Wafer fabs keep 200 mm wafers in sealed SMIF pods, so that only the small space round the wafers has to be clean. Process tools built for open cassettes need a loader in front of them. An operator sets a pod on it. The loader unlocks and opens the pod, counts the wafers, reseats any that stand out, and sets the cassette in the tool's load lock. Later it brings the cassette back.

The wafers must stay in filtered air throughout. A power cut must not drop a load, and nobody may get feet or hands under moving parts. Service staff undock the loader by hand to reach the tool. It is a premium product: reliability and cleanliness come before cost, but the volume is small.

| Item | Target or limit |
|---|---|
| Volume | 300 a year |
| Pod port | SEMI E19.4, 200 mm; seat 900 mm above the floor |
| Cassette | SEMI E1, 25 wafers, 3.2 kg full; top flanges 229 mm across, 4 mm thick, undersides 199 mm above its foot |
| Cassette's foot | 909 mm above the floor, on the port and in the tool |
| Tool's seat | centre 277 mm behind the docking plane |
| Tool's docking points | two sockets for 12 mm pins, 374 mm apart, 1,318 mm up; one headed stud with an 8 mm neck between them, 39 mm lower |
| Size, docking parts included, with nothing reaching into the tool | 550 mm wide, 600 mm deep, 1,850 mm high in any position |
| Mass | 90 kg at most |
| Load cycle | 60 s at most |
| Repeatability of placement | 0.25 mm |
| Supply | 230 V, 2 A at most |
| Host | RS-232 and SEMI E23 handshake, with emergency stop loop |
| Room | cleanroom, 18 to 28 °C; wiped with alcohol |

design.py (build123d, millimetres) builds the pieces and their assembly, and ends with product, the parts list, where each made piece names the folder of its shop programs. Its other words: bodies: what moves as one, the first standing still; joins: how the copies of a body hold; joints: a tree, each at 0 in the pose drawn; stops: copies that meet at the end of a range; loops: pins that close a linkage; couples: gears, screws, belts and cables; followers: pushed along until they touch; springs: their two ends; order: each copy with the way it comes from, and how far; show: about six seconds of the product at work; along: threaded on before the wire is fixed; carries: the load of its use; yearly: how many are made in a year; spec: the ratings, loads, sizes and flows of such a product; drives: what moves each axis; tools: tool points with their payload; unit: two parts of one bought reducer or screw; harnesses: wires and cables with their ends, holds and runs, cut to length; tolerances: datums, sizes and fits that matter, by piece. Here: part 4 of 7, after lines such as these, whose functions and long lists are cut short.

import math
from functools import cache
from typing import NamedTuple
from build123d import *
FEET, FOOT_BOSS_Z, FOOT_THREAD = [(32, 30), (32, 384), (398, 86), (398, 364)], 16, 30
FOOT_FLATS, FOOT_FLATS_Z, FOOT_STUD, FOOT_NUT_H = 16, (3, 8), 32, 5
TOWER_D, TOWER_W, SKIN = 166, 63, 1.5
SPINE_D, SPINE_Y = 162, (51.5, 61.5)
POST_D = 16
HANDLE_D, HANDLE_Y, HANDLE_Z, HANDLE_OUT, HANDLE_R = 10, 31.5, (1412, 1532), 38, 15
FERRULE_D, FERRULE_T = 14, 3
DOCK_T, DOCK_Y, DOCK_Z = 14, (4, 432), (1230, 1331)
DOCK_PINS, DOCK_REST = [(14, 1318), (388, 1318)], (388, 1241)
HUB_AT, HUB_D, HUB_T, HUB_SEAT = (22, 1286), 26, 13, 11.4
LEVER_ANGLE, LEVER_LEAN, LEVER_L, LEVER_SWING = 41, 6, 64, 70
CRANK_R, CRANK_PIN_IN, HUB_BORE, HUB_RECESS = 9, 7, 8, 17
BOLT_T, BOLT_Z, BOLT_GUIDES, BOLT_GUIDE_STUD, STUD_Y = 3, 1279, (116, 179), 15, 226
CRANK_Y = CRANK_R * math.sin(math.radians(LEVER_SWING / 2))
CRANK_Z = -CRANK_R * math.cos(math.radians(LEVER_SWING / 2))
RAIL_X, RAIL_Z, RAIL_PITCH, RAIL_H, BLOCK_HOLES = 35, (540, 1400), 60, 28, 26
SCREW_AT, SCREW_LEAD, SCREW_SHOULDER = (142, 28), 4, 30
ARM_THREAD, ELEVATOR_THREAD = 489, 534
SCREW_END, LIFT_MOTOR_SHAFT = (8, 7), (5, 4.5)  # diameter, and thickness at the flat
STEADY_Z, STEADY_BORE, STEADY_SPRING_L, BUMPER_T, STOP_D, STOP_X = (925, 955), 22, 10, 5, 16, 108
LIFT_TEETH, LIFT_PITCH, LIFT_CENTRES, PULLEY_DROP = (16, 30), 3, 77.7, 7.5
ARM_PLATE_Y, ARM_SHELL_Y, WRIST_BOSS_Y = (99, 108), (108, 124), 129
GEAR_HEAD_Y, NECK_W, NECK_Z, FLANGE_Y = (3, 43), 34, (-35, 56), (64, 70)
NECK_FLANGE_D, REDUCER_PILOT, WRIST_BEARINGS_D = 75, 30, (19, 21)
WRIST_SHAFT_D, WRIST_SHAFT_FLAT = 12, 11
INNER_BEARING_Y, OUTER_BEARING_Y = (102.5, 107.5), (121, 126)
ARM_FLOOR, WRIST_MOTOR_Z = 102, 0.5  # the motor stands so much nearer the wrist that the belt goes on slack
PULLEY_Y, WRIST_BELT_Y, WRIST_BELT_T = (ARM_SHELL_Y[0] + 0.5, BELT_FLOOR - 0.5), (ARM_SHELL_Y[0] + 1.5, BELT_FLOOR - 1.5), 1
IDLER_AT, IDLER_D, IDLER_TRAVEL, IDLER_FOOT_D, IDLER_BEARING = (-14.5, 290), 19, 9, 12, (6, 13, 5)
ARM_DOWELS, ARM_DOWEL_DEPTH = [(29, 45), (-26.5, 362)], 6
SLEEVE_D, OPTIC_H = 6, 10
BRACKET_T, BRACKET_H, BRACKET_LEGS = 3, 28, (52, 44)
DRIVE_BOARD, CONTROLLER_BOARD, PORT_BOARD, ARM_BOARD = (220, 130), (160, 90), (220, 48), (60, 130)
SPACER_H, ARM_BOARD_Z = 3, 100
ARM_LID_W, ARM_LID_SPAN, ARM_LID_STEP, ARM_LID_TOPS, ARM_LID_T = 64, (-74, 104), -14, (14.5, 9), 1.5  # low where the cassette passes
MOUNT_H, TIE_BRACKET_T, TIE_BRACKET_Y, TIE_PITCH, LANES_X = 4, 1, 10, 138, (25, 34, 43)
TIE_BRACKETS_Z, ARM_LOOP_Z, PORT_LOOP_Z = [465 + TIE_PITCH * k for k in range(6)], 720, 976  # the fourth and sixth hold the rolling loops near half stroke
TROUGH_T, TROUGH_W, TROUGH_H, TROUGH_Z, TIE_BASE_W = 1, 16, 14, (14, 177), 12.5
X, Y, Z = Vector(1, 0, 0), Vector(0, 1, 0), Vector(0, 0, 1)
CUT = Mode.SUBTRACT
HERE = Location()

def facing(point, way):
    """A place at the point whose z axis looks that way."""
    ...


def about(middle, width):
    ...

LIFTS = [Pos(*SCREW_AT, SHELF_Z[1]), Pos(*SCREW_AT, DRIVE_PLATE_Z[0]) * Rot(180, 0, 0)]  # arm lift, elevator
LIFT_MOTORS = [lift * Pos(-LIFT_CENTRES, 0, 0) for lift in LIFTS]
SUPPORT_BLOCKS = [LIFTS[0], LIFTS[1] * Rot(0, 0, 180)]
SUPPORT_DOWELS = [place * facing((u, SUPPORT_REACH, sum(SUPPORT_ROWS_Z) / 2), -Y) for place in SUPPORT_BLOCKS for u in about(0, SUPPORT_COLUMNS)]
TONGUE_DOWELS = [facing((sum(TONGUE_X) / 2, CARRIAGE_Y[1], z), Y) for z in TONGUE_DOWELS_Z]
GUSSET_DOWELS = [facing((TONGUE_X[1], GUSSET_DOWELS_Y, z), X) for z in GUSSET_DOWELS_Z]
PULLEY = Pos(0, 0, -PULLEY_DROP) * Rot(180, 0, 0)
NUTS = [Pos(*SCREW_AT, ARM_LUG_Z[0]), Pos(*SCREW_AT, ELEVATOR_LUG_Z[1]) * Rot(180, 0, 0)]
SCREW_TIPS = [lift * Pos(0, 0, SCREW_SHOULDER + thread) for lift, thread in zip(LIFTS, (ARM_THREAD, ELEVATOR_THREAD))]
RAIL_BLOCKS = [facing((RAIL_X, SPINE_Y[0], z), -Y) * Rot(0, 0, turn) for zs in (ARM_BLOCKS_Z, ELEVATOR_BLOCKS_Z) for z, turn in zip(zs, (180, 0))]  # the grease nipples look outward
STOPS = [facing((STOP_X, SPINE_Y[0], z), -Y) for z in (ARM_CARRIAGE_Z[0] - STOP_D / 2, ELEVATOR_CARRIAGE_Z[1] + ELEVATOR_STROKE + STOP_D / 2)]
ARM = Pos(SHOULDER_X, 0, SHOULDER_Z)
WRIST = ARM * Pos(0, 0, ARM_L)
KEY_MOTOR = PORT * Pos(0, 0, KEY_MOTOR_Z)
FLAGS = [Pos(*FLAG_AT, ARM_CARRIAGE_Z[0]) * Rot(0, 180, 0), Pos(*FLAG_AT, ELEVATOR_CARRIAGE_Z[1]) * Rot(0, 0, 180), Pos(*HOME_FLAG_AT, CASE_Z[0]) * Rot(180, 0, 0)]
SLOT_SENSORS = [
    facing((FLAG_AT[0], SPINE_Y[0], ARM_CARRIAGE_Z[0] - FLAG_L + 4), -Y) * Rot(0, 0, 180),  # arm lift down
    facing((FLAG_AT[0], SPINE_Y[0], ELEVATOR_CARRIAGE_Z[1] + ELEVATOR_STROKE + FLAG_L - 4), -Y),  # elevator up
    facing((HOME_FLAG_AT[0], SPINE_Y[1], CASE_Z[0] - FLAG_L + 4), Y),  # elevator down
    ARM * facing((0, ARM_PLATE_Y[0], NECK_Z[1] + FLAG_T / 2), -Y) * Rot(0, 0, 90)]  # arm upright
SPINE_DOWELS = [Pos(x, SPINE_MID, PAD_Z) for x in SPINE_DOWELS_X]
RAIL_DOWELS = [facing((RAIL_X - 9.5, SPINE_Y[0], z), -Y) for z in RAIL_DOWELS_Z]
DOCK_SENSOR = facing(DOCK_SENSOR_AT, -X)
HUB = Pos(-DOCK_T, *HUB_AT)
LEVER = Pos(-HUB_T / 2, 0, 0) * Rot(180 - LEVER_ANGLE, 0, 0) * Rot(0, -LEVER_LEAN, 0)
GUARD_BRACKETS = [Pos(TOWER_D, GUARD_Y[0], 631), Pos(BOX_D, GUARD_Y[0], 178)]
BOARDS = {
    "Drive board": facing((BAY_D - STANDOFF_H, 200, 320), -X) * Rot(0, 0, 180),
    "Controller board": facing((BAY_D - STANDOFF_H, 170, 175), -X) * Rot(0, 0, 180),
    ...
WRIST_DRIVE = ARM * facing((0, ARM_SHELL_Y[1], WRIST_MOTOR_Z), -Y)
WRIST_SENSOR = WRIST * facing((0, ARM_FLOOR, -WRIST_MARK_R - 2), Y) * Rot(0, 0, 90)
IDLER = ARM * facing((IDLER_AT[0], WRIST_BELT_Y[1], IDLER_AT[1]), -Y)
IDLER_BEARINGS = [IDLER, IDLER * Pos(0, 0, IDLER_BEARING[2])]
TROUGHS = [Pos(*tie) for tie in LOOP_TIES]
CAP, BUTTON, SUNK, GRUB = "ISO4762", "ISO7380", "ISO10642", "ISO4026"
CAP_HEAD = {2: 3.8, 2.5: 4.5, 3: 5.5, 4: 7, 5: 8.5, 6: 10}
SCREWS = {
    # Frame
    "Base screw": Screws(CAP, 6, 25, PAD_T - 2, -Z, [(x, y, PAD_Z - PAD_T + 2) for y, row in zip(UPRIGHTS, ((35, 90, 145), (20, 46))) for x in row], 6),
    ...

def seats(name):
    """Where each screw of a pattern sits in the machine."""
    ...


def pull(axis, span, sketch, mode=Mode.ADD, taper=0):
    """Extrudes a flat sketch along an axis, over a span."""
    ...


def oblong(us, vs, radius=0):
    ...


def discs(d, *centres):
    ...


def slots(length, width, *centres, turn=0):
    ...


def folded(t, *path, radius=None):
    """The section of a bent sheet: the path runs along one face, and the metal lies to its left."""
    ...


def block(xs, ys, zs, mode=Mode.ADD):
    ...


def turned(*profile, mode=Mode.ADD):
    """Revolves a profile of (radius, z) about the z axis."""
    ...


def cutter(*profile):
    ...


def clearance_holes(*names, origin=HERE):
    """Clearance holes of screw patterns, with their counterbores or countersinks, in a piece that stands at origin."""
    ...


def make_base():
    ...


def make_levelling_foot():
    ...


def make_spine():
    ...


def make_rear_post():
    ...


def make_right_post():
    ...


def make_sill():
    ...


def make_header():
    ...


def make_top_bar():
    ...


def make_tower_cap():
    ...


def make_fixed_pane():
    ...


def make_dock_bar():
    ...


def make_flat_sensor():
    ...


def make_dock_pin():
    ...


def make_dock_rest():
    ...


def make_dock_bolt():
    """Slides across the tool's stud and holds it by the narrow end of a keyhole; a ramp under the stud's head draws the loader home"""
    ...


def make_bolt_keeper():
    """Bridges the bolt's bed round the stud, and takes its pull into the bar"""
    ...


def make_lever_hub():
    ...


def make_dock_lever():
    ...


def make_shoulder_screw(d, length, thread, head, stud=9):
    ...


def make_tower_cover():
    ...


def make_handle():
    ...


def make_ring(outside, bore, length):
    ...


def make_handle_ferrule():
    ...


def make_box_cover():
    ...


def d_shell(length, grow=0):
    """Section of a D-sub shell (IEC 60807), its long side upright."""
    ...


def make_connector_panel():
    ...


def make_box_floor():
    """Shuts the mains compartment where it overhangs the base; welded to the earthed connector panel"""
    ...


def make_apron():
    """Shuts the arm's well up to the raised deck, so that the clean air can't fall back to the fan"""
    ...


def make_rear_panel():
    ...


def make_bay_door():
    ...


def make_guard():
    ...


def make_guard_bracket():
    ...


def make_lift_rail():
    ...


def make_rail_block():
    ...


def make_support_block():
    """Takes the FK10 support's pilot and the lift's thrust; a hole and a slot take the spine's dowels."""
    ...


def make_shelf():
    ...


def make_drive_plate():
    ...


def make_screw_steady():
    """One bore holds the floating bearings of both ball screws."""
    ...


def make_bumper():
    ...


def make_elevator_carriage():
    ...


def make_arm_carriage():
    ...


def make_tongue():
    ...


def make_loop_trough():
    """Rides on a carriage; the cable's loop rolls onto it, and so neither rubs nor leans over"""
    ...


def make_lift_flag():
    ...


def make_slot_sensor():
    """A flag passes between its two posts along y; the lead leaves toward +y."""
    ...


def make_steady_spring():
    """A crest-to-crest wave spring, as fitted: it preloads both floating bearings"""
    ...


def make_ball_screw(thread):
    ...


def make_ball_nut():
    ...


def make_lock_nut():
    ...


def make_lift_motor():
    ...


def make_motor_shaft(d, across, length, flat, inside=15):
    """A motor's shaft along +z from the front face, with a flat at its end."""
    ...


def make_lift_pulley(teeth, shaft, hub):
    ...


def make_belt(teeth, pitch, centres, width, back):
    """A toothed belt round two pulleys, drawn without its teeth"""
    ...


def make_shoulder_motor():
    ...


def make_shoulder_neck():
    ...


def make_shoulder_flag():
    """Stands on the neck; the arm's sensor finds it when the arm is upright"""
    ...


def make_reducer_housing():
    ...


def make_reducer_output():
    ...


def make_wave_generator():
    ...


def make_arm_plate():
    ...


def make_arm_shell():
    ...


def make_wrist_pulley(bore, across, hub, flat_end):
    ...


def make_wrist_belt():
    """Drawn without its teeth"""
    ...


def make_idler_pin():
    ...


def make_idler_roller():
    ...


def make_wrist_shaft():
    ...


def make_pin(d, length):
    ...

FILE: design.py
def make_arm_board_lid():
    """A milled hood over the board and the arm's cable window"""
    (v0, v1), (high, low), foot = ARM_LID_SPAN, ARM_LID_TOPS, -SPACER_H
    across, along = (about(0, size + 1) for size in ARM_BOARD)
    with BuildPart() as lid:
        pull("z", (foot, high), oblong(about(0, ARM_LID_W), ARM_LID_SPAN, 3))
        block(about(0, ARM_LID_W), (ARM_LID_STEP, v1), (low, high), CUT)
        pull("z", (foot, low - ARM_LID_T), oblong(across, along, 3.5), CUT)
        pull("z", (foot, low - ARM_LID_T), oblong(about(0, 45), (0, v1 - 2), 6), CUT)
        pull("z", (foot, high - ARM_LID_T), oblong(across, (along[0], ARM_LID_STEP - 2), 3.5), CUT)
        # The cables' way in
        block(about(0, 44), (v0, along[0]), (foot, high - ARM_LID_T), CUT)
        pull("z", (foot, high), oblong(about(0, 44), (v0 - 5, along[0]), 3.5), CUT)
        clearance_holes("Arm lid screw", origin=BOARDS["Arm board"])
    return lid.part


def make_d_sub(length):
    """A D-sub socket behind a panel whose face is z = 0."""
    with BuildPart() as socket:
        pull("z", (-SKIN - 4, -SKIN), oblong(about(0, 12.5), about(0, length + 14), 1))
        pull("z", (-12, 4.5), d_shell(length))
        pull("z", (3.5, 4.5), d_shell(length, -0.6), CUT)
        pull("z", (-SKIN - 4, -SKIN), discs(3, *[(0, v) for v in about(0, length + 8)]), CUT)
    return socket.part


def make_tie_mount():
    """The tie passes under its saddle at x = 0."""
    with BuildPart() as mount:
        block((-12, 4), about(0, 8), (0, MOUNT_H))
        block(about(0, 3.2), about(0, 8), (0, 2), CUT)
        add(Pos(-8, 0, MOUNT_H) * cutter((3.36, 0), (1.7, -1.66), (1.7, -MOUNT_H)), mode=CUT)
    return mount.part


def make_tie_base():
    with BuildPart() as base:
        block(about(0, TIE_BASE_W), about(0, TIE_BASE_W), (0, 1.5))
        block(about(0, 7), about(0, 6), (1.5, MOUNT_H))
        block(about(0, 3.2), about(0, 6), (1.5, 2.8), CUT)
    return base.part

def make_tie_bracket():
    """Holds the tower's three harnesses side by side, each tied to a bar between two slots"""
    with BuildPart() as bracket:
        pull("z", about(0, 16), folded(TIE_BRACKET_T, (LANES_X[-1] + 8, TIE_BRACKET_Y + TIE_BRACKET_T), (POST_D, TIE_BRACKET_Y + TIE_BRACKET_T), (POST_D, 2)))
        pull("y", (TIE_BRACKET_Y, TIE_BRACKET_Y + TIE_BRACKET_T), slots(8, 2.5, *[(x, 0) for x in (LANES_X[0] - 3.5, *(lane + 4.5 for lane in LANES_X))], turn=90), CUT)
        clearance_holes("Tie bracket screw", origin=Pos(0, 0, TIE_BRACKETS_Z[0]))
    return bracket.part


def make_grommet():
    with BuildPart() as grommet:
        turned((6, 2, 1), (10.5, 2, 1), (10.5, 0), (8, 0), (8, -SKIN), (9, -SKIN), (7.8, -SKIN - 2), (6, -SKIN - 2, 1))
    return grommet.part


def make_jack_post():
    with BuildPart() as post:
        with BuildSketch():
            RegularPolygon(2.4, 6, major_radius=False)
        extrude(amount=5)
        pull("z", (-5, 0), discs(3))
        pull("z", (1, 5), discs(3), CUT)
    return post.part


def make_fuse_holder():
    with BuildPart() as holder:
        turned((0, -32), (6.3, -32), (6.3, -6), (6.8, -SKIN), (6.3, -SKIN), (6.3, 0), (8, 0), (8, 3), (6.5, 3), (6.5, 8, 1), (0, 8))
        for y in (-4, 4):
            block(about(0, 4.8), about(y, 0.8), (-40, -32))
    return holder.part


# ---------------------------------------------------------------- catalogue units, as their data sheets give them
BALL_KNOB_D = 25  # ball diameter
BALL_KNOB_H = 22.5  # height over the flat
BALL_KNOB_M = 6  # thread diameter
BALL_KNOB_DEPTH = 11  # usable thread depth, at least


def make_ball_knob_ball():
    low = Align.CENTER, Align.CENTER, Align.MIN
    with BuildPart() as ball:
        with Locations((0, 0, BALL_KNOB_H - BALL_KNOB_D / 2)):
            Sphere(BALL_KNOB_D / 2)
        with Locations((0, 0, -BALL_KNOB_D)):
            Cylinder(BALL_KNOB_D, BALL_KNOB_D, align=low, mode=Mode.SUBTRACT)  # the flat
        Cylinder(BALL_KNOB_M / 2, BALL_KNOB_DEPTH + 1, align=low, mode=Mode.SUBTRACT)
        chamfer(ball.edges().group_by(Axis.Z)[0].sort_by(SortBy.RADIUS)[0], 0.08 * BALL_KNOB_M)
    return ball.part


SCREW_SUPPORT_FIXED_BORE = 10  # journal
SCREW_SUPPORT_FIXED_W = 42  # width of the block, or of the flange's square
SCREW_SUPPORT_FIXED_H = 52  # height of the block, or the flange's diameter
SCREW_SUPPORT_FIXED_AXIS = 0  # foot to axis; 0 on a flange
SCREW_SUPPORT_FIXED_L = 27  # housing length
SCREW_SUPPORT_FIXED_COVER = 0  # cover thickness
SCREW_SUPPORT_FIXED_PX = 42  # foot holes across, or bolt circle
SCREW_SUPPORT_FIXED_PZ = 0  # foot holes along the axis
SCREW_SUPPORT_FIXED_HOLE = 4.5  # screw hole
SCREW_SUPPORT_FIXED_PILOT = 34  # body diameter g6 of a flange; bearings' outside on a block
SCREW_SUPPORT_FIXED_SEAT = 17  # length of the pilot before the flange
SCREW_SUPPORT_FIXED_FT = 10  # flange thickness, or height of the block's ears
SCREW_SUPPORT_FIXED_TOP = 0  # width of the block above its ears
SCREW_SUPPORT_FIXED_INNER = 31  # length of inner rings and collars


def make_screw_support_fixed_housing():
    top = (Align.CENTER, Align.CENTER, Align.MAX)
    with BuildPart() as housing:
        if SCREW_SUPPORT_FIXED_AXIS:
            with Locations((0, -SCREW_SUPPORT_FIXED_AXIS, -2)):
                Box(SCREW_SUPPORT_FIXED_W, SCREW_SUPPORT_FIXED_FT, SCREW_SUPPORT_FIXED_L, align=(Align.CENTER, Align.MIN, Align.MAX))
                Box(SCREW_SUPPORT_FIXED_TOP, SCREW_SUPPORT_FIXED_H, SCREW_SUPPORT_FIXED_L, align=(Align.CENTER, Align.MIN, Align.MAX))
            with Locations((0, 0, -2 - SCREW_SUPPORT_FIXED_L)):
                Box(SCREW_SUPPORT_FIXED_TOP - 2, min(SCREW_SUPPORT_FIXED_TOP - 2, 2 * (SCREW_SUPPORT_FIXED_H - SCREW_SUPPORT_FIXED_AXIS) - 2), SCREW_SUPPORT_FIXED_COVER, align=top)
            with Locations(*[Location((x * SCREW_SUPPORT_FIXED_PX / 2, 0, -2 - SCREW_SUPPORT_FIXED_L / 2 + z * SCREW_SUPPORT_FIXED_PZ / 2), (90, 0, 0)) for x in (-1, 1) for z in (-1, 1)]):
                Cylinder(SCREW_SUPPORT_FIXED_HOLE / 2, 3 * SCREW_SUPPORT_FIXED_H, mode=Mode.SUBTRACT)
        else:
            with Locations((0, 0, -2 - SCREW_SUPPORT_FIXED_SEAT)):
                Cylinder(SCREW_SUPPORT_FIXED_H / 2, SCREW_SUPPORT_FIXED_FT, align=top)
                Box(SCREW_SUPPORT_FIXED_W, SCREW_SUPPORT_FIXED_W, SCREW_SUPPORT_FIXED_FT, align=top, mode=Mode.INTERSECT)
                with PolarLocations(SCREW_SUPPORT_FIXED_PX / 2, 4, 45):
                    Cylinder(SCREW_SUPPORT_FIXED_HOLE / 2, 3 * SCREW_SUPPORT_FIXED_FT, mode=Mode.SUBTRACT)
            with Locations((0, 0, -2)):
                Cylinder(SCREW_SUPPORT_FIXED_PILOT / 2, SCREW_SUPPORT_FIXED_SEAT, align=top)
        Cylinder(0.7 * SCREW_SUPPORT_FIXED_BORE + 1.55, 4 * SCREW_SUPPORT_FIXED_L, mode=Mode.SUBTRACT)
    return housing.part


def make_screw_support_fixed_inner():
    with BuildPart() as inner:
        Cylinder(0.7 * SCREW_SUPPORT_FIXED_BORE + 1.5, SCREW_SUPPORT_FIXED_INNER, align=(Align.CENTER, Align.CENTER, Align.MAX))  # collars and inner rings
        Cylinder(SCREW_SUPPORT_FIXED_BORE / 2, 3 * SCREW_SUPPORT_FIXED_INNER, mode=Mode.SUBTRACT)
    return inner.part


WRIST_MOTOR_D = 36  # gearbox diameter
WRIST_MOTOR_MOTOR = 35.8  # motor diameter
WRIST_MOTOR_GEAR = 46  # gearbox length, longer with each stage
WRIST_MOTOR_CAN = 33  # motor length behind it
WRIST_MOTOR_BRAKE = 18  # power-off brake behind the motor
WRIST_MOTOR_SOCKET = 21  # axis to the socket on the encoder's side, whose mouth looks forward
WRIST_MOTOR_ENC = 12  # encoder's length behind the brake
WRIST_MOTOR_SHAFT = 8  # shaft diameter
WRIST_MOTOR_FLAT = 7  # shaft thickness at the flat
WRIST_MOTOR_CUT = 15  # length of the flat
WRIST_MOTOR_E = 20  # shaft length from the front face
WRIST_MOTOR_BOSS = 22  # centring boss diameter
WRIST_MOTOR_BH = 2.5  # centring boss height
WRIST_MOTOR_PCD = 28  # bolt circle
WRIST_MOTOR_N = 4  # tapped holes
WRIST_MOTOR_MS = 3  # thread of the holes
WRIST_MOTOR_DEEP = 7  # depth of the holes


def make_wrist_motor_gearbox():
    with BuildPart() as box:
        with Locations((0, 0, -WRIST_MOTOR_GEAR / 2)):
            Cylinder(WRIST_MOTOR_D / 2, WRIST_MOTOR_GEAR)
        chamfer(box.edges(), 0.4)
        with BuildSketch(Plane.XY.offset(-WRIST_MOTOR_DEEP - 1), Plane.XY.offset(2 - WRIST_MOTOR_GEAR)):
            Circle(WRIST_MOTOR_D / 2)
            Circle(WRIST_MOTOR_D / 2 - 0.4, mode=Mode.SUBTRACT)
        extrude(amount=0.5, mode=Mode.SUBTRACT)  # joints of front cover, ring gear and motor flange
        with Locations((0, 0, WRIST_MOTOR_BH / 2)):
            Cylinder(WRIST_MOTOR_BOSS / 2, WRIST_MOTOR_BH)
        with PolarLocations(WRIST_MOTOR_PCD / 2, WRIST_MOTOR_N, 45):
            Cylinder(WRIST_MOTOR_MS / 2, 2 * WRIST_MOTOR_DEEP, mode=Mode.SUBTRACT)
        Cylinder(WRIST_MOTOR_SHAFT / 2 + 0.1, 2 * WRIST_MOTOR_DEEP, mode=Mode.SUBTRACT)
    return box.part


def make_wrist_motor_motor():
    r, brake = WRIST_MOTOR_MOTOR / 2, -WRIST_MOTOR_GEAR - WRIST_MOTOR_CAN
    mouth = brake - WRIST_MOTOR_BRAKE
    end = mouth - WRIST_MOTOR_ENC
    with BuildPart() as motor:
        turned((0, -WRIST_MOTOR_GEAR), (r, -WRIST_MOTOR_GEAR), (r, brake, 1), (r - 2, brake), (r - 2, end, 1), (0, end))
        block(about(0, 20), (10, WRIST_MOTOR_SOCKET + 3.5), (end + 2, mouth))  # socket for a JST PH 8 plug
        block(about(0, 18), about(WRIST_MOTOR_SOCKET, 4.8), (mouth - 5, mouth), CUT)
    return motor.part


def make_wrist_motor_shaft():
    with BuildPart() as shaft:
        with Locations((0, 0, (WRIST_MOTOR_E - WRIST_MOTOR_DEEP) / 2)):
            Cylinder(WRIST_MOTOR_SHAFT / 2, WRIST_MOTOR_E + WRIST_MOTOR_DEEP)
        chamfer(shaft.edges().group_by(Axis.Z)[-1], 0.4)
        with Locations((WRIST_MOTOR_FLAT, 0, WRIST_MOTOR_E - WRIST_MOTOR_CUT / 2)):
            Box(WRIST_MOTOR_SHAFT, WRIST_MOTOR_SHAFT, WRIST_MOTOR_CUT, mode=Mode.SUBTRACT)  # the flat
    return shaft.part


PORT_MOTOR_D = 22  # gearbox diameter
PORT_MOTOR_MOTOR = 21.9  # motor diameter
PORT_MOTOR_GEAR = 29  # gearbox length, longer with each stage
PORT_MOTOR_CAN = 32  # motor length behind it
PORT_MOTOR_ENC = 10  # encoder's length behind the motor, without its plug; 0 without one
PORT_MOTOR_SHAFT = 4  # shaft diameter
PORT_MOTOR_FLAT = 3.5  # shaft thickness at the flat
PORT_MOTOR_CUT = 8  # length of the flat
PORT_MOTOR_E = 12  # shaft length from the front face
PORT_MOTOR_BOSS = 12  # centring boss diameter
PORT_MOTOR_BH = 2  # centring boss height
PORT_MOTOR_PCD = 17  # bolt circle
PORT_MOTOR_N = 4  # tapped holes
PORT_MOTOR_MS = 2.5  # thread of the holes
PORT_MOTOR_DEEP = 4  # depth of the holes


def make_port_motor_gearbox():
    with BuildPart() as box:
        with Locations((0, 0, -PORT_MOTOR_GEAR / 2)):
            Cylinder(PORT_MOTOR_D / 2, PORT_MOTOR_GEAR)
        chamfer(box.edges(), 0.4)
        with BuildSketch(Plane.XY.offset(-PORT_MOTOR_DEEP - 1), Plane.XY.offset(2 - PORT_MOTOR_GEAR)):
            Circle(PORT_MOTOR_D / 2)
            Circle(PORT_MOTOR_D / 2 - 0.4, mode=Mode.SUBTRACT)
        extrude(amount=0.5, mode=Mode.SUBTRACT)  # joints of front cover, ring gear and motor flange
        with Locations((0, 0, PORT_MOTOR_BH / 2)):
            Cylinder(PORT_MOTOR_BOSS / 2, PORT_MOTOR_BH)
        with PolarLocations(PORT_MOTOR_PCD / 2, PORT_MOTOR_N, 45):
            Cylinder(PORT_MOTOR_MS / 2, 2 * PORT_MOTOR_DEEP, mode=Mode.SUBTRACT)
        Cylinder(PORT_MOTOR_SHAFT / 2 + 0.1, 2 * PORT_MOTOR_DEEP, mode=Mode.SUBTRACT)
    return box.part


def make_port_motor_motor():
    end = -PORT_MOTOR_GEAR - PORT_MOTOR_CAN
    with BuildPart() as motor:
        with Locations((0, 0, end + PORT_MOTOR_CAN / 2)):
            Cylinder(PORT_MOTOR_MOTOR / 2, PORT_MOTOR_CAN)
        fillet(motor.edges().group_by(Axis.Z)[0], PORT_MOTOR_MOTOR * 0.03)
        with Locations((0, 0, end + PORT_MOTOR_CAN * 0.45)):
            Cylinder(PORT_MOTOR_MOTOR / 2 + 0.08, PORT_MOTOR_CAN * 0.6)  # flux ring rolled round the can
        if PORT_MOTOR_ENC:
            with Locations((0, 0, end - PORT_MOTOR_ENC / 2)):
                Cylinder(PORT_MOTOR_MOTOR * 0.45, PORT_MOTOR_ENC)  # encoder under its cap
            with Locations((0, -PORT_MOTOR_MOTOR * 0.2, end - PORT_MOTOR_ENC - 2)):
                Box(15, 5, 5)  # six-way plug
            with Locations((0, -PORT_MOTOR_MOTOR * 0.2, end - PORT_MOTOR_ENC - 3)):
                Box(13, 3.6, 4, mode=Mode.SUBTRACT)
        else:
            with Locations((0, 0, end - 1)):
                Cylinder(PORT_MOTOR_MOTOR * 0.16, 2)  # rear bearing
            with Locations((PORT_MOTOR_MOTOR * 0.33, 0, end - 2.5), (-PORT_MOTOR_MOTOR * 0.33, 0, end - 2.5)):
                Box(0.5, PORT_MOTOR_MOTOR * 0.09, 7)  # terminals
    return motor.part


def make_port_motor_shaft():
    with BuildPart() as shaft:
        with Locations((0, 0, (PORT_MOTOR_E - PORT_MOTOR_DEEP) / 2)):
            Cylinder(PORT_MOTOR_SHAFT / 2, PORT_MOTOR_E + PORT_MOTOR_DEEP)
        chamfer(shaft.edges().group_by(Axis.Z)[-1], 0.4)
        with Locations((PORT_MOTOR_FLAT, 0, PORT_MOTOR_E - PORT_MOTOR_CUT / 2)):
            Box(PORT_MOTOR_SHAFT, PORT_MOTOR_SHAFT, PORT_MOTOR_CUT, mode=Mode.SUBTRACT)  # the flat
    return shaft.part


KEY_MOTOR_BOX_L = 46  # gearbox length
KEY_MOTOR_BOX_W = 32  # gearbox width
KEY_MOTOR_BOX_H = 25  # gearbox height
KEY_MOTOR_END = 14.5  # from the shaft to the gearbox's far end
KEY_MOTOR_MOTOR = 24.4  # motor diameter
KEY_MOTOR_MOTOR_L = 31  # motor length
KEY_MOTOR_SHAFT = 6  # output shaft's diameter
KEY_MOTOR_OUT = 14  # shaft beyond the mounting face
KEY_MOTOR_FLAT = 5.5  # shaft across its flat
KEY_MOTOR_FLAT_L = 11  # length of the flat
KEY_MOTOR_BACK = 0  # shaft beyond the other side (0 = one shaft end)
KEY_MOTOR_BOSS = 10  # diameter of the bush round the shaft
KEY_MOTOR_BOSS_H = 0.8  # height of that bush
KEY_MOTOR_HX = 33  # fixing holes, along the gearbox
KEY_MOTOR_HY = 18  # fixing holes, across
KEY_MOTOR_SCREW = 3  # fixing thread, metric coarse
KEY_MOTOR_DEEP = 5  # depth of the thread


def make_key_motor_gearbox():
    mid = KEY_MOTOR_END - KEY_MOTOR_BOX_L / 2
    with BuildPart() as gearbox:
        with Locations((mid, 0, -KEY_MOTOR_BOX_H / 2)):
            Box(KEY_MOTOR_BOX_L, KEY_MOTOR_BOX_W, KEY_MOTOR_BOX_H)
        fillet(gearbox.edges().filter_by(Axis.Z), 3)
        with BuildSketch(Plane.XY.offset(-2)):
            with Locations((mid, 0)):
                RectangleRounded(KEY_MOTOR_BOX_L, KEY_MOTOR_BOX_W, 3)
                RectangleRounded(KEY_MOTOR_BOX_L - 0.8, KEY_MOTOR_BOX_W - 0.8, 2.6, mode=Mode.SUBTRACT)
        extrude(amount=-0.4, mode=Mode.SUBTRACT)  # the joint under the cover plate
        with Locations((0, 0, KEY_MOTOR_BOSS_H / 2)):
            Cylinder(KEY_MOTOR_BOSS / 2, KEY_MOTOR_BOSS_H)
        with Locations((0, 0, -KEY_MOTOR_BOX_H / 2)):
            Cylinder(KEY_MOTOR_SHAFT / 2 + 0.05, 2 * KEY_MOTOR_BOX_H, mode=Mode.SUBTRACT)
        with Locations(*[(mid + x * KEY_MOTOR_HX / 2, y * KEY_MOTOR_HY / 2, -KEY_MOTOR_DEEP / 2) for x in (-1, 1) for y in (-1, 1)]):
            Cylinder(KEY_MOTOR_SCREW / 2, KEY_MOTOR_DEEP, mode=Mode.SUBTRACT)
    return gearbox.part


def make_key_motor_motor():
    back = KEY_MOTOR_END - KEY_MOTOR_BOX_L - KEY_MOTOR_MOTOR_L
    with BuildPart() as motor:
        with Locations(Location((back + KEY_MOTOR_MOTOR_L / 2, 0, -KEY_MOTOR_BOX_H / 2), (0, 90, 0))):
            Cylinder(KEY_MOTOR_MOTOR / 2, KEY_MOTOR_MOTOR_L)
        fillet(motor.faces().sort_by(Axis.X)[0].edges(), 1.5)
        with Locations(Location((back - 1.2, 0, -KEY_MOTOR_BOX_H / 2), (0, 90, 0))):
            Cylinder(KEY_MOTOR_MOTOR * 0.2, 2.4)  # the rear bearing
    return motor.part


def make_key_motor_tags():
    back = KEY_MOTOR_END - KEY_MOTOR_BOX_L - KEY_MOTOR_MOTOR_L
    with BuildPart() as tags:
        with Locations((back - 4, KEY_MOTOR_MOTOR * 0.33, -KEY_MOTOR_BOX_H / 2), (back - 4, -KEY_MOTOR_MOTOR * 0.33, -KEY_MOTOR_BOX_H / 2)):
            Box(8, 0.5, 2.8)
            Cylinder(0.6, 3, rotation=(90, 0, 0), mode=Mode.SUBTRACT)
    return tags.part


def make_key_motor_shaft():
    with BuildPart() as shaft:
        with Locations((0, 0, (KEY_MOTOR_OUT - KEY_MOTOR_BOX_H - KEY_MOTOR_BACK) / 2)):
            Cylinder(KEY_MOTOR_SHAFT / 2, KEY_MOTOR_OUT + KEY_MOTOR_BOX_H + KEY_MOTOR_BACK)
        chamfer(shaft.edges().filter_by(GeomType.CIRCLE), 0.4)
        with Locations((KEY_MOTOR_FLAT, 0, KEY_MOTOR_OUT - KEY_MOTOR_FLAT_L / 2)):
            Box(KEY_MOTOR_SHAFT, KEY_MOTOR_SHAFT, KEY_MOTOR_FLAT_L, mode=Mode.SUBTRACT)
        if KEY_MOTOR_BACK:
            with Locations((KEY_MOTOR_FLAT, 0, KEY_MOTOR_FLAT_L / 2 - KEY_MOTOR_BOX_H - KEY_MOTOR_BACK)):
                Box(KEY_MOTOR_SHAFT, KEY_MOTOR_SHAFT, KEY_MOTOR_FLAT_L, mode=Mode.SUBTRACT)
    return shaft.part


POWER_SUPPLY_ENCLOSED_L = 215  # length
POWER_SUPPLY_ENCLOSED_W = 115  # width
POWER_SUPPLY_ENCLOSED_H = 30  # height
POWER_SUPPLY_ENCLOSED_HOLES = [[-75.0, -25.0], [-75.0, 25.0], [75.0, -25.0], [75.0, 25.0]]  # threaded holes in the base, x and y
POWER_SUPPLY_ENCLOSED_THREAD = 4  # their thread
POWER_SUPPLY_ENCLOSED_SCREW_IN = 4  # how deep a screw may enter the base
POWER_SUPPLY_ENCLOSED_ENDS = 9  # screw terminals
POWER_SUPPLY_ENCLOSED_PITCH = 9.5  # terminals, centre to centre
POWER_SUPPLY_ENCLOSED_STEP = 17  # length of the terminals' end
POWER_SUPPLY_ENCLOSED_VENTS = 12  # rows of ventilation holes
POWER_SUPPLY_ENCLOSED_VENT = (181, 2.5, 2)  # a row as one slot
POWER_SUPPLY_ENCLOSED_VENT_X = -8.5  # middle of the ventilation holes


def make_power_supply_enclosed_supply():
    edge = POWER_SUPPLY_ENCLOSED_L / 2 - POWER_SUPPLY_ENCLOSED_STEP  # the cover ends here, the terminals begin
    side = -POWER_SUPPLY_ENCLOSED_W / 2 + 3 + POWER_SUPPLY_ENCLOSED_ENDS * POWER_SUPPLY_ENCLOSED_PITCH / 2  # middle of the terminals
    low = Align.CENTER, Align.CENTER, Align.MIN
    with BuildPart() as supply:
        with Locations((-POWER_SUPPLY_ENCLOSED_STEP / 2, 0, 0)):
            Box(POWER_SUPPLY_ENCLOSED_L - POWER_SUPPLY_ENCLOSED_STEP, POWER_SUPPLY_ENCLOSED_W, POWER_SUPPLY_ENCLOSED_H, align=low)
        Box(POWER_SUPPLY_ENCLOSED_L, POWER_SUPPLY_ENCLOSED_W, 1.5, align=low)
        with Locations((edge + POWER_SUPPLY_ENCLOSED_STEP / 2 - 1, side, 0)):
            Box(POWER_SUPPLY_ENCLOSED_STEP - 2, POWER_SUPPLY_ENCLOSED_ENDS * POWER_SUPPLY_ENCLOSED_PITCH + 1.5, POWER_SUPPLY_ENCLOSED_H - 13, align=low)
        with Locations(*[(edge + POWER_SUPPLY_ENCLOSED_STEP / 2 - 1, side + (k - POWER_SUPPLY_ENCLOSED_ENDS / 2) * POWER_SUPPLY_ENCLOSED_PITCH, 0) for k in range(POWER_SUPPLY_ENCLOSED_ENDS + 1)]):
            Box(POWER_SUPPLY_ENCLOSED_STEP - 2, 1.5, POWER_SUPPLY_ENCLOSED_H - 5, align=low)
        with Locations(*[(edge + POWER_SUPPLY_ENCLOSED_STEP / 2, side + (k + 0.5 - POWER_SUPPLY_ENCLOSED_ENDS / 2) * POWER_SUPPLY_ENCLOSED_PITCH, POWER_SUPPLY_ENCLOSED_H - 13) for k in range(POWER_SUPPLY_ENCLOSED_ENDS)]):
            Cylinder(POWER_SUPPLY_ENCLOSED_PITCH * 0.35, 2.5, align=low)  # terminal screws
        with Locations(*[(edge + POWER_SUPPLY_ENCLOSED_STEP / 2, side + (k + 0.5 - POWER_SUPPLY_ENCLOSED_ENDS / 2) * POWER_SUPPLY_ENCLOSED_PITCH, POWER_SUPPLY_ENCLOSED_H - 10.5) for k in range(POWER_SUPPLY_ENCLOSED_ENDS)]):
            Box(POWER_SUPPLY_ENCLOSED_PITCH * 0.6, 1, 1.6, mode=Mode.SUBTRACT)
        with Locations(Location((edge, POWER_SUPPLY_ENCLOSED_W / 2 - 5, POWER_SUPPLY_ENCLOSED_H / 2), (0, 90, 0))):
            Cylinder(2.5, 4, align=low)  # trims the output voltage
        with Locations((POWER_SUPPLY_ENCLOSED_VENT_X, 0, POWER_SUPPLY_ENCLOSED_H)):
            with GridLocations(8, 8, 1, POWER_SUPPLY_ENCLOSED_VENTS):
                Box(*POWER_SUPPLY_ENCLOSED_VENT, mode=Mode.SUBTRACT)
        with Locations(*[(x, y, 0) for x, y in POWER_SUPPLY_ENCLOSED_HOLES]):
            Cylinder(POWER_SUPPLY_ENCLOSED_THREAD / 2, POWER_SUPPLY_ENCLOSED_SCREW_IN, align=low, mode=Mode.SUBTRACT)
    return supply.part


def make_power_supply_enclosed_terminal_cover():
    edge = POWER_SUPPLY_ENCLOSED_L / 2 - POWER_SUPPLY_ENCLOSED_STEP
    with BuildPart() as cover:
        with Locations((edge + 0.3, -POWER_SUPPLY_ENCLOSED_W / 2 + 3 + POWER_SUPPLY_ENCLOSED_ENDS * POWER_SUPPLY_ENCLOSED_PITCH / 2, POWER_SUPPLY_ENCLOSED_H - 0.5)):
            Box(POWER_SUPPLY_ENCLOSED_STEP - 0.3, POWER_SUPPLY_ENCLOSED_ENDS * POWER_SUPPLY_ENCLOSED_PITCH + 1.5, 1.2, align=(Align.MIN, Align.CENTER, Align.MAX))
        with Locations((POWER_SUPPLY_ENCLOSED_L / 2, -POWER_SUPPLY_ENCLOSED_W / 2 + 3 + POWER_SUPPLY_ENCLOSED_ENDS * POWER_SUPPLY_ENCLOSED_PITCH / 2, POWER_SUPPLY_ENCLOSED_H - 0.5)):
            Box(1.2, POWER_SUPPLY_ENCLOSED_ENDS * POWER_SUPPLY_ENCLOSED_PITCH + 1.5, 7, align=(Align.MAX, Align.CENTER, Align.MAX))
    return cover.part


IEC_INLET_SWITCH_W = 31  # overall width
IEC_INLET_SWITCH_H = 51.5  # overall height
IEC_INLET_SWITCH_CORE = 31  # width of the flange without its screw lugs
IEC_INLET_SWITCH_T = 3  # flange thickness
IEC_INLET_SWITCH_CUT_W = 27.5  # cut-out width
IEC_INLET_SWITCH_CUT_H = 47.5  # cut-out height
IEC_INLET_SWITCH_CUT_R = 2  # largest corner radius of the cut-out
IEC_INLET_SWITCH_SCREWS = []  # screws from the middle, along x; none if it snaps in
IEC_INLET_SWITCH_SCREW = 3.4  # screw hole, countersunk for M3
IEC_INLET_SWITCH_CLIPS = [-1, 1]  # sides with a snap, -1 and 1; none if it is screwed
IEC_INLET_SWITCH_PANEL = 1.5  # panel thickness (snap-in: exact, screwed: the most)
IEC_INLET_SWITCH_INLET_Y = -13.5  # middle of the inlet from the middle of the cut-out
IEC_INLET_SWITCH_FUSE_Y = [0.3]  # middle of the fuse drawer; none without a fuse
IEC_INLET_SWITCH_SWITCH_Y = 14  # middle of the switch
IEC_INLET_SWITCH_TILT = 9  # the rocker's tilt to either side
IEC_INLET_SWITCH_BEHIND = 24  # depth of the body behind the panel's outside
IEC_INLET_SWITCH_TAB = 4.8  # tab width, 0.8 thick
IEC_INLET_SWITCH_TAB_L = 8  # tab length


def make_iec_inlet_switch_inlet():
    floor = IEC_INLET_SWITCH_T - 16.5  # the pins stand on it
    with BuildPart() as inlet:
        with BuildSketch():
            RectangleRounded(IEC_INLET_SWITCH_CORE, IEC_INLET_SWITCH_H, 2)
            for x in IEC_INLET_SWITCH_SCREWS:
                with Locations((x, 0)):
                    Circle(IEC_INLET_SWITCH_W / 2 - abs(x))
            make_hull()
        extrude(amount=IEC_INLET_SWITCH_T)
        with BuildSketch():
            RectangleRounded(IEC_INLET_SWITCH_CUT_W - 0.4, IEC_INLET_SWITCH_CUT_H - 0.4, IEC_INLET_SWITCH_CUT_R + 0.3)
        extrude(amount=-IEC_INLET_SWITCH_BEHIND)
        with BuildSketch(Plane.XY.offset(IEC_INLET_SWITCH_T)):
            with Locations((0, IEC_INLET_SWITCH_INLET_Y)):
                Polygon((-12.3, -8.3), (12.3, -8.3), (12.3, 3.3), (7.3, 8.3), (-7.3, 8.3), (-12.3, 3.3), align=None)
        extrude(amount=-16.5, mode=Mode.SUBTRACT)
        with Locations((-7, IEC_INLET_SWITCH_INLET_Y - 2, floor - 0.5), (7, IEC_INLET_SWITCH_INLET_Y - 2, floor - 0.5), (0, IEC_INLET_SWITCH_INLET_Y + 2, floor - 0.5)):
            Box(2, 4, 15.5, align=(Align.CENTER, Align.CENTER, Align.MIN))
        with Locations((-7, IEC_INLET_SWITCH_INLET_Y - 2, -IEC_INLET_SWITCH_BEHIND), (7, IEC_INLET_SWITCH_INLET_Y - 2, -IEC_INLET_SWITCH_BEHIND), (0, IEC_INLET_SWITCH_INLET_Y + 2, -IEC_INLET_SWITCH_BEHIND), *[(x, IEC_INLET_SWITCH_SWITCH_Y + y, -IEC_INLET_SWITCH_BEHIND) for x in (-4, 4) for y in (-3.5, 3.5)]):
            Box(0.8, IEC_INLET_SWITCH_TAB, 2 * IEC_INLET_SWITCH_TAB_L)
        with Locations((0, IEC_INLET_SWITCH_SWITCH_Y, IEC_INLET_SWITCH_T)):
            Box(19.2, 13, 18, mode=Mode.SUBTRACT)  # the rocker's well
        for x in IEC_INLET_SWITCH_SCREWS:
            with Locations((x, 0, IEC_INLET_SWITCH_T)):
                CounterSinkHole(IEC_INLET_SWITCH_SCREW / 2, 3.2)
        for side in IEC_INLET_SWITCH_CLIPS:  # snaps that spring out behind the panel
            with BuildSketch(Plane.XZ):
                Polygon((side * (IEC_INLET_SWITCH_CUT_W / 2 - 0.5), -IEC_INLET_SWITCH_PANEL - 0.1), (side * (IEC_INLET_SWITCH_CUT_W / 2 + 1), -IEC_INLET_SWITCH_PANEL - 0.1), (side * (IEC_INLET_SWITCH_CUT_W / 2 - 0.5), -IEC_INLET_SWITCH_PANEL - 7), align=None)
            extrude(amount=4, both=True)
        for y in IEC_INLET_SWITCH_FUSE_Y:
            with BuildSketch(Plane.XY.offset(IEC_INLET_SWITCH_T)):
                with Locations((0, y)):
                    Rectangle(24, 8)
                    Rectangle(23, 7, mode=Mode.SUBTRACT)
                with Locations((0, y - 3)):
                    Rectangle(7, 2)  # notch to pull the drawer out
            extrude(amount=-1.5, mode=Mode.SUBTRACT)
    return inlet.part


def make_iec_inlet_switch_rocker():
    with BuildPart() as rocker:
        with BuildSketch(Plane.XZ):
            Polygon((-8.8, 3.2), (0, 1.8), (8.8, 3.2), (8.2, -3), (-8.2, -3), align=None)
        extrude(amount=6.3, both=True)
    return rocker.part.moved(Location((0, IEC_INLET_SWITCH_SWITCH_Y, IEC_INLET_SWITCH_T - 1), (0, -IEC_INLET_SWITCH_TILT, 0)))


END_SWITCH_L = 12.8  # case length
END_SWITCH_H = 6.5  # case height
END_SWITCH_T = 5.8  # case thickness
END_SWITCH_BELOW = 1.5  # mounting holes above the case's foot
END_SWITCH_PITCH = 6.5  # between the mounting holes
END_SWITCH_HOLE = 2  # mounting hole
END_SWITCH_PX = -1.5  # plunger from the middle, along x
END_SWITCH_PD = 1.6  # plunger diameter
END_SWITCH_TX = [-5.08, 0, 5.08]  # terminals along x
END_SWITCH_TERM_W = 1.2  # terminal width
END_SWITCH_TERM_L = 3.5  # terminal length
END_SWITCH_TERM_T = 0.5  # terminal thickness
END_SWITCH_EYE = 0  # hole in the terminal, 0 for none
END_SWITCH_FREE = 5.9  # actuator's top at rest, above the holes


def make_end_switch_case():
    top = END_SWITCH_H - END_SWITCH_BELOW
    with BuildPart() as case:
        with Locations((0, top - END_SWITCH_H / 2, END_SWITCH_T / 2)):
            Box(END_SWITCH_L, END_SWITCH_H, END_SWITCH_T)
        chamfer(case.edges().filter_by(Axis.Z), 0.4)
        with Locations((-END_SWITCH_PITCH / 2, 0, END_SWITCH_T / 2), (END_SWITCH_PITCH / 2, 0, END_SWITCH_T / 2)):
            Cylinder(END_SWITCH_HOLE / 2, END_SWITCH_T, mode=Mode.SUBTRACT)
        with Locations(Location((END_SWITCH_PX, top - 1, END_SWITCH_T / 2), (90, 0, 0))):
            Cylinder(END_SWITCH_PD / 2 + 0.05, 2.4, mode=Mode.SUBTRACT)  # the plunger's guide
        with BuildSketch(Plane.XY.offset(END_SWITCH_T - 1.2)):
            with Locations((0, top - END_SWITCH_H / 2)):
                Rectangle(END_SWITCH_L, END_SWITCH_H)
                Rectangle(END_SWITCH_L - 0.4, END_SWITCH_H - 0.4, mode=Mode.SUBTRACT)
        extrude(amount=0.15, mode=Mode.SUBTRACT)  # joint of case and cover
    return case.part


def make_end_switch_plunger():
    foot = END_SWITCH_H - END_SWITCH_BELOW - 1.2
    with BuildPart() as plunger:
        with Locations(Location((END_SWITCH_PX, (END_SWITCH_FREE + foot) / 2, END_SWITCH_T / 2), (90, 0, 0))):
            Cylinder(END_SWITCH_PD / 2, END_SWITCH_FREE - foot)
        fillet(plunger.edges().group_by(Axis.Y)[-1], END_SWITCH_PD / 5)
    return plunger.part


def make_end_switch_terminals():
    with BuildPart() as tabs:
        with Locations(*[(x, -END_SWITCH_BELOW - END_SWITCH_TERM_L / 2, END_SWITCH_T / 2) for x in END_SWITCH_TX]):
            Box(END_SWITCH_TERM_T, END_SWITCH_TERM_L, END_SWITCH_TERM_W)
        if END_SWITCH_EYE:
            with Locations(*[Location((x, -END_SWITCH_BELOW - END_SWITCH_TERM_L + 2.2, END_SWITCH_T / 2), (0, 90, 0)) for x in END_SWITCH_TX]):
                Cylinder(END_SWITCH_EYE / 2, 2, mode=Mode.SUBTRACT)
    return tabs.part


# ---------------------------------------------------------------- standard parts
def hexagon(across):
    with BuildSketch() as shape:
        RegularPolygon(across / 2, 6, major_radius=False)
    return shape.sketch


def hexagon_socket(across, top, depth):
    pull("z", (top - depth, top), hexagon(across), CUT)


@cache
def make_screw(kind, d, length):
    r = d / 2
    head = {
        CAP: [(r, 0), (CAP_HEAD[d] / 2, 0), (CAP_HEAD[d] / 2, 0.9 * d), (CAP_HEAD[d] / 2 - 0.1 * d, d), (0, d)],
        BUTTON: [(r, 0), (0.95 * d, 0), (0.95 * d, 0.08 * d), (0.86 * d, 0.22 * d), (0.39 * d, 0.55 * d), (0, 0.55 * d)],
        SUNK: [(r, -0.62 * d), (1.12 * d, 0), (0, 0)],
        GRUB: [(r, 0), (0, 0)],
    }[kind]
    with BuildPart() as screw:
        turned((0, -length), (0.39 * d, -length), (r, 0.12 * d - length), *head)
        hexagon_socket({CAP: 0.8, GRUB: 0.5}.get(kind, 0.62) * d, head[-1][1], 0.4 * d)
    return screw.part


def make_thin_nut(d, across, height):
    with BuildPart() as nut:
        with BuildSketch():
            RegularPolygon(across / 2, 6, major_radius=False)
            Circle(d / 2, mode=CUT)
        extrude(amount=height)
    return nut.part


def make_clinch_nut():
    with BuildPart() as nut:
        turned((2, -0.9), (2.7, -0.9), (2.7, 0), (3.95, 0), (3.95, 2), (2, 2))
    return nut.part


def screws(name):
    row = SCREWS[name]
    return [seat * make_screw(row.kind, row.d, row.length) for seat in seats(name)]


def sleeves(name):
    grip = SCREWS[name].grip
    return [seat * Pos(0, 0, -grip) * make_ring(SLEEVE_D, 4.3, grip) for seat in seats(name)]


def each(places, piece):
    return [place * piece for place in places]


if __name__ == "__main__":
    supports = [lift * Pos(0, 0, SCREW_SHOULDER) for lift in LIFTS]
    key_drive = KEY_MOTOR * Rot(0, 0, 180)
    inner_bearing, outer_bearing = (WRIST * facing((0, ys[0], 0), Y) for ys in (INNER_BEARING_Y, OUTER_BEARING_Y))
    assembly = Compound(children=[
        HERE * make_base(),  # Base-1
        *each([Pos(*foot) for foot in FEET], make_levelling_foot()),  # Levelling foot
        *each([Pos(*foot, FOOT_BOSS_Z - FOOT_NUT_H) for foot in FEET], make_thin_nut(10, FOOT_FLATS, FOOT_NUT_H)),  # Foot lock nut
        HERE * make_spine(),  # Spine-1
        *each([dowel * Pos(0, 0, -8) for dowel in SPINE_DOWELS], make_pin(5, 16)),  # Spine dowel
        HERE * make_rear_post(),  # Rear post-1
        HERE * make_right_post(),  # Right post-1
        HERE * make_sill(),  # Sill-1
        HERE * make_header(),  # Header-1
        HERE * make_top_bar(),  # Top bar-1
        HERE * make_tower_cap(),  # Tower cap-1
        HERE * make_fixed_pane(),  # Fixed pane-1
        HERE * make_dock_bar(),  # Dock bar-1
        *each([facing((-DOCK_T, *spot), -X) for spot in DOCK_PINS], make_dock_pin()),  # Dock pin
        facing((-DOCK_T, *DOCK_REST), -X) * make_dock_rest(),  # Dock rest-1
        HERE * make_dock_bolt(),  # Dock bolt-1
        HERE * make_bolt_keeper(),  # Bolt keeper-1
        DOCK_SENSOR * make_flat_sensor(),  # Dock sensor-1
        HUB * make_lever_hub(),  # Lever hub-1
        HUB * facing((-CRANK_PIN_IN, CRANK_Y, CRANK_Z), X) * make_pin(4, 10),  # Crank pin-1
        HUB * LEVER * make_dock_lever(),  # Dock lever-1
        HUB * LEVER * Pos(0, 0, LEVER_L + BALL_KNOB_D / 2 - BALL_KNOB_H) * make_ball_knob_ball(),  # Ball knob-1
        HUB * facing((0, 0, 0), -X) * make_shoulder_screw(8, 12, 6, 13),  # Lever pivot-1
        HUB * facing((-HUB_SEAT, 0, 0), -X) * make_ring(16, 8.4, 0.5),  # Lever wave washer-1
        *each([facing((BOLT_T + 0.2 - DOCK_T, y, BOLT_Z), -X) for y in BOLT_GUIDES], make_shoulder_screw(6, BOLT_T + 0.2, 5, 10, BOLT_GUIDE_STUD)),  # Bolt guide
        *each([facing((0, y, BOLT_Z), X) for y in BOLT_GUIDES], make_thin_nut(5, 8, 2.7)),  # Guide nut
        HERE * make_tower_cover(),  # Tower cover-1
        Pos(TOWER_D + FERRULE_T, HANDLE_Y, sum(HANDLE_Z) / 2) * make_handle(),  # Handle-1
        *each([facing((TOWER_D, HANDLE_Y, z), X) for z in HANDLE_Z], make_handle_ferrule()),  # Handle ferrule
        HERE * make_box_cover(),  # Box cover-1
        HERE * make_connector_panel(),  # Connector panel-1
        HERE * make_box_floor(),  # Box floor-1
        HERE * make_apron(),  # Apron-1
        HERE * make_rear_panel(),  # Rear panel-1
        HERE * make_bay_door(),  # Bay door-1
        HERE * make_guard(),  # Guard-1
        *each(GUARD_BRACKETS, make_guard_bracket()),  # Guard bracket
        *each([seat * facing((0, 0, -BRACKET_T - SKIN), -Z) for seat in seats("Guard bracket screw")], make_clinch_nut()),  # Clinch nut
        facing((RAIL_X, SPINE_Y[0], sum(RAIL_Z) / 2), -Y) * make_lift_rail(),  # Lift rail-1
        *each(RAIL_BLOCKS, make_rail_block()),  # Rail block
        *each([dowel * Pos(0, 0, -7) for dowel in RAIL_DOWELS], make_pin(4, 10)),  # Rail dowel
        HERE * make_shelf(),  # Shelf-1
        HERE * make_drive_plate(),  # Drive plate-1
        *each(SUPPORT_BLOCKS, make_support_block()),  # Support block
        *each([dowel * Pos(0, 0, -9) for dowel in SUPPORT_DOWELS], make_pin(4, 16)),  # Support dowel
        HERE * make_screw_steady(),  # Screw steady-1

        *each([facing((*SCREW_AT, z), way) for z, way in zip(STEADY_Z, (-Z, Z))], make_bumper()),  # Bumper
        *each(STOPS, make_ring(STOP_D, 8, 17)),  # Stop buffer
        *each(STOPS, make_ring(8, 5.3, 18)),  # Stop bush
        *each(SCREW_TIPS, make_ring(22, 12.6, 7)),  # Steady bearing outer ring
        *each(SCREW_TIPS, make_ring(12.5, 8, 7)),  # Steady bearing inner ring
        Pos(*SCREW_AT, sum(STEADY_Z) / 2) * make_steady_spring(),  # Steady spring-1
        HERE * make_arm_carriage(),  # Arm carriage-1
        HERE * make_elevator_carriage(),  # Elevator carriage-1
        HERE * make_tongue(),  # Tongue-1
        *each([dowel * Pos(0, 0, -9) for dowel in TONGUE_DOWELS], make_pin(5, 16)),  # Tongue dowel
        *each([dowel * Pos(0, 0, -9) for dowel in GUSSET_DOWELS], make_pin(5, 16)),  # Gusset dowel
        *each(TROUGHS, make_loop_trough()),  # Loop trough
        *each(FLAGS, make_lift_flag()),  # Lift flag
        *each(SLOT_SENSORS, make_slot_sensor()),  # Slot sensor
        LIFTS[0] * make_ball_screw(ARM_THREAD),  # Arm ball screw-1
        NUTS[0] * make_ball_nut(),  # Arm ball nut-1
        LIFTS[1] * make_ball_screw(ELEVATOR_THREAD),  # Elevator ball screw-1
        NUTS[1] * make_ball_nut(),  # Elevator ball nut-1
        *each(supports, make_screw_support_fixed_housing()),  # Screw support
        *each(supports, make_screw_support_fixed_inner()),  # Support sleeve
        *each([support * Pos(0, 0, -SCREW_SUPPORT_FIXED_INNER - 5) for support in supports], make_lock_nut()),  # Lock nut
        *each(LIFT_MOTORS, make_lift_motor()),  # Lift motor
        *each([motor * Rot(180, 0, 0) for motor in LIFT_MOTORS], make_motor_shaft(*LIFT_MOTOR_SHAFT, 25, 18)),  # Lift motor shaft
        *each([motor * PULLEY for motor in LIFT_MOTORS], make_lift_pulley(LIFT_TEETH[0], LIFT_MOTOR_SHAFT, 13)),  # Motor pulley
        *each([lift * PULLEY for lift in LIFTS], make_lift_pulley(LIFT_TEETH[1], SCREW_END, 20)),  # Screw pulley
        *each([motor * PULLEY * Pos(0, 0, 13.85) for motor in LIFT_MOTORS], make_belt(LIFT_TEETH, LIFT_PITCH, LIFT_CENTRES, 9, 1.2)),  # Lift belt
        ARM * make_shoulder_motor(),  # Shoulder motor-1
        ARM * facing((0, GEAR_HEAD_Y[1], 0), Y) * make_motor_shaft(8, 7, 42, 16),  # Shoulder motor shaft-1
        ARM * make_shoulder_neck(),  # Shoulder neck-1
        ARM * make_shoulder_flag(),  # Shoulder flag-1
        ARM * make_reducer_housing(),  # Reducer housing-1
        ARM * make_reducer_output(),  # Reducer output-1
        ARM * make_wave_generator(),  # Wave generator-1
        ARM * make_arm_plate(),  # Arm plate-1
        ARM * make_arm_shell(),  # Arm shell-1
        WRIST_SENSOR * make_flat_sensor(),  # Wrist sensor-1
        *each([ARM * facing((x, ARM_PLATE_Y[1] - 5, z), Y) for x, z in ARM_DOWELS], make_pin(3, 10)),  # Arm dowel
        WRIST_DRIVE * make_wrist_motor_gearbox(),  # Wrist motor-1
        WRIST_DRIVE * make_wrist_motor_motor(),  # Wrist motor can-1
        WRIST_DRIVE * make_wrist_motor_shaft(),  # Wrist motor shaft-1
        ARM * Pos(0, 0, WRIST_MOTOR_Z) * make_wrist_pulley(WRIST_MOTOR_SHAFT, WRIST_MOTOR_FLAT, PULLEY_Y, ARM_SHELL_Y[1] - WRIST_MOTOR_E + WRIST_MOTOR_CUT),  # Wrist drive pulley-1
        WRIST * make_wrist_pulley(WRIST_SHAFT_D, WRIST_SHAFT_FLAT, (INNER_BEARING_Y[1], OUTER_BEARING_Y[0]), OUTER_BEARING_Y[0]),  # Wrist pulley-1
        ARM * make_wrist_belt(),  # Wrist belt-1
        IDLER * make_idler_pin(),  # Idler pin-1
        IDLER * make_idler_roller(),  # Idler roller-1
        *each(IDLER_BEARINGS, make_ring(IDLER_BEARING[1], 8.3, IDLER_BEARING[2])),  # Idler bearing outer ring
        *each(IDLER_BEARINGS, make_ring(8.2, IDLER_BEARING[0], IDLER_BEARING[2])),  # Idler bearing inner ring
        seats("Idler screw")[0] * Pos(0, 0, -0.5) * make_ring(7, 3.2, 0.5),  # Idler washer-1
        WRIST * make_wrist_shaft(),  # Wrist shaft-1
        inner_bearing * make_ring(WRIST_BEARINGS_D[0], 13, 5),  # Wrist back bearing outer ring-1
        inner_bearing * make_ring(12.9, 10, 5),  # Wrist back bearing inner ring-1
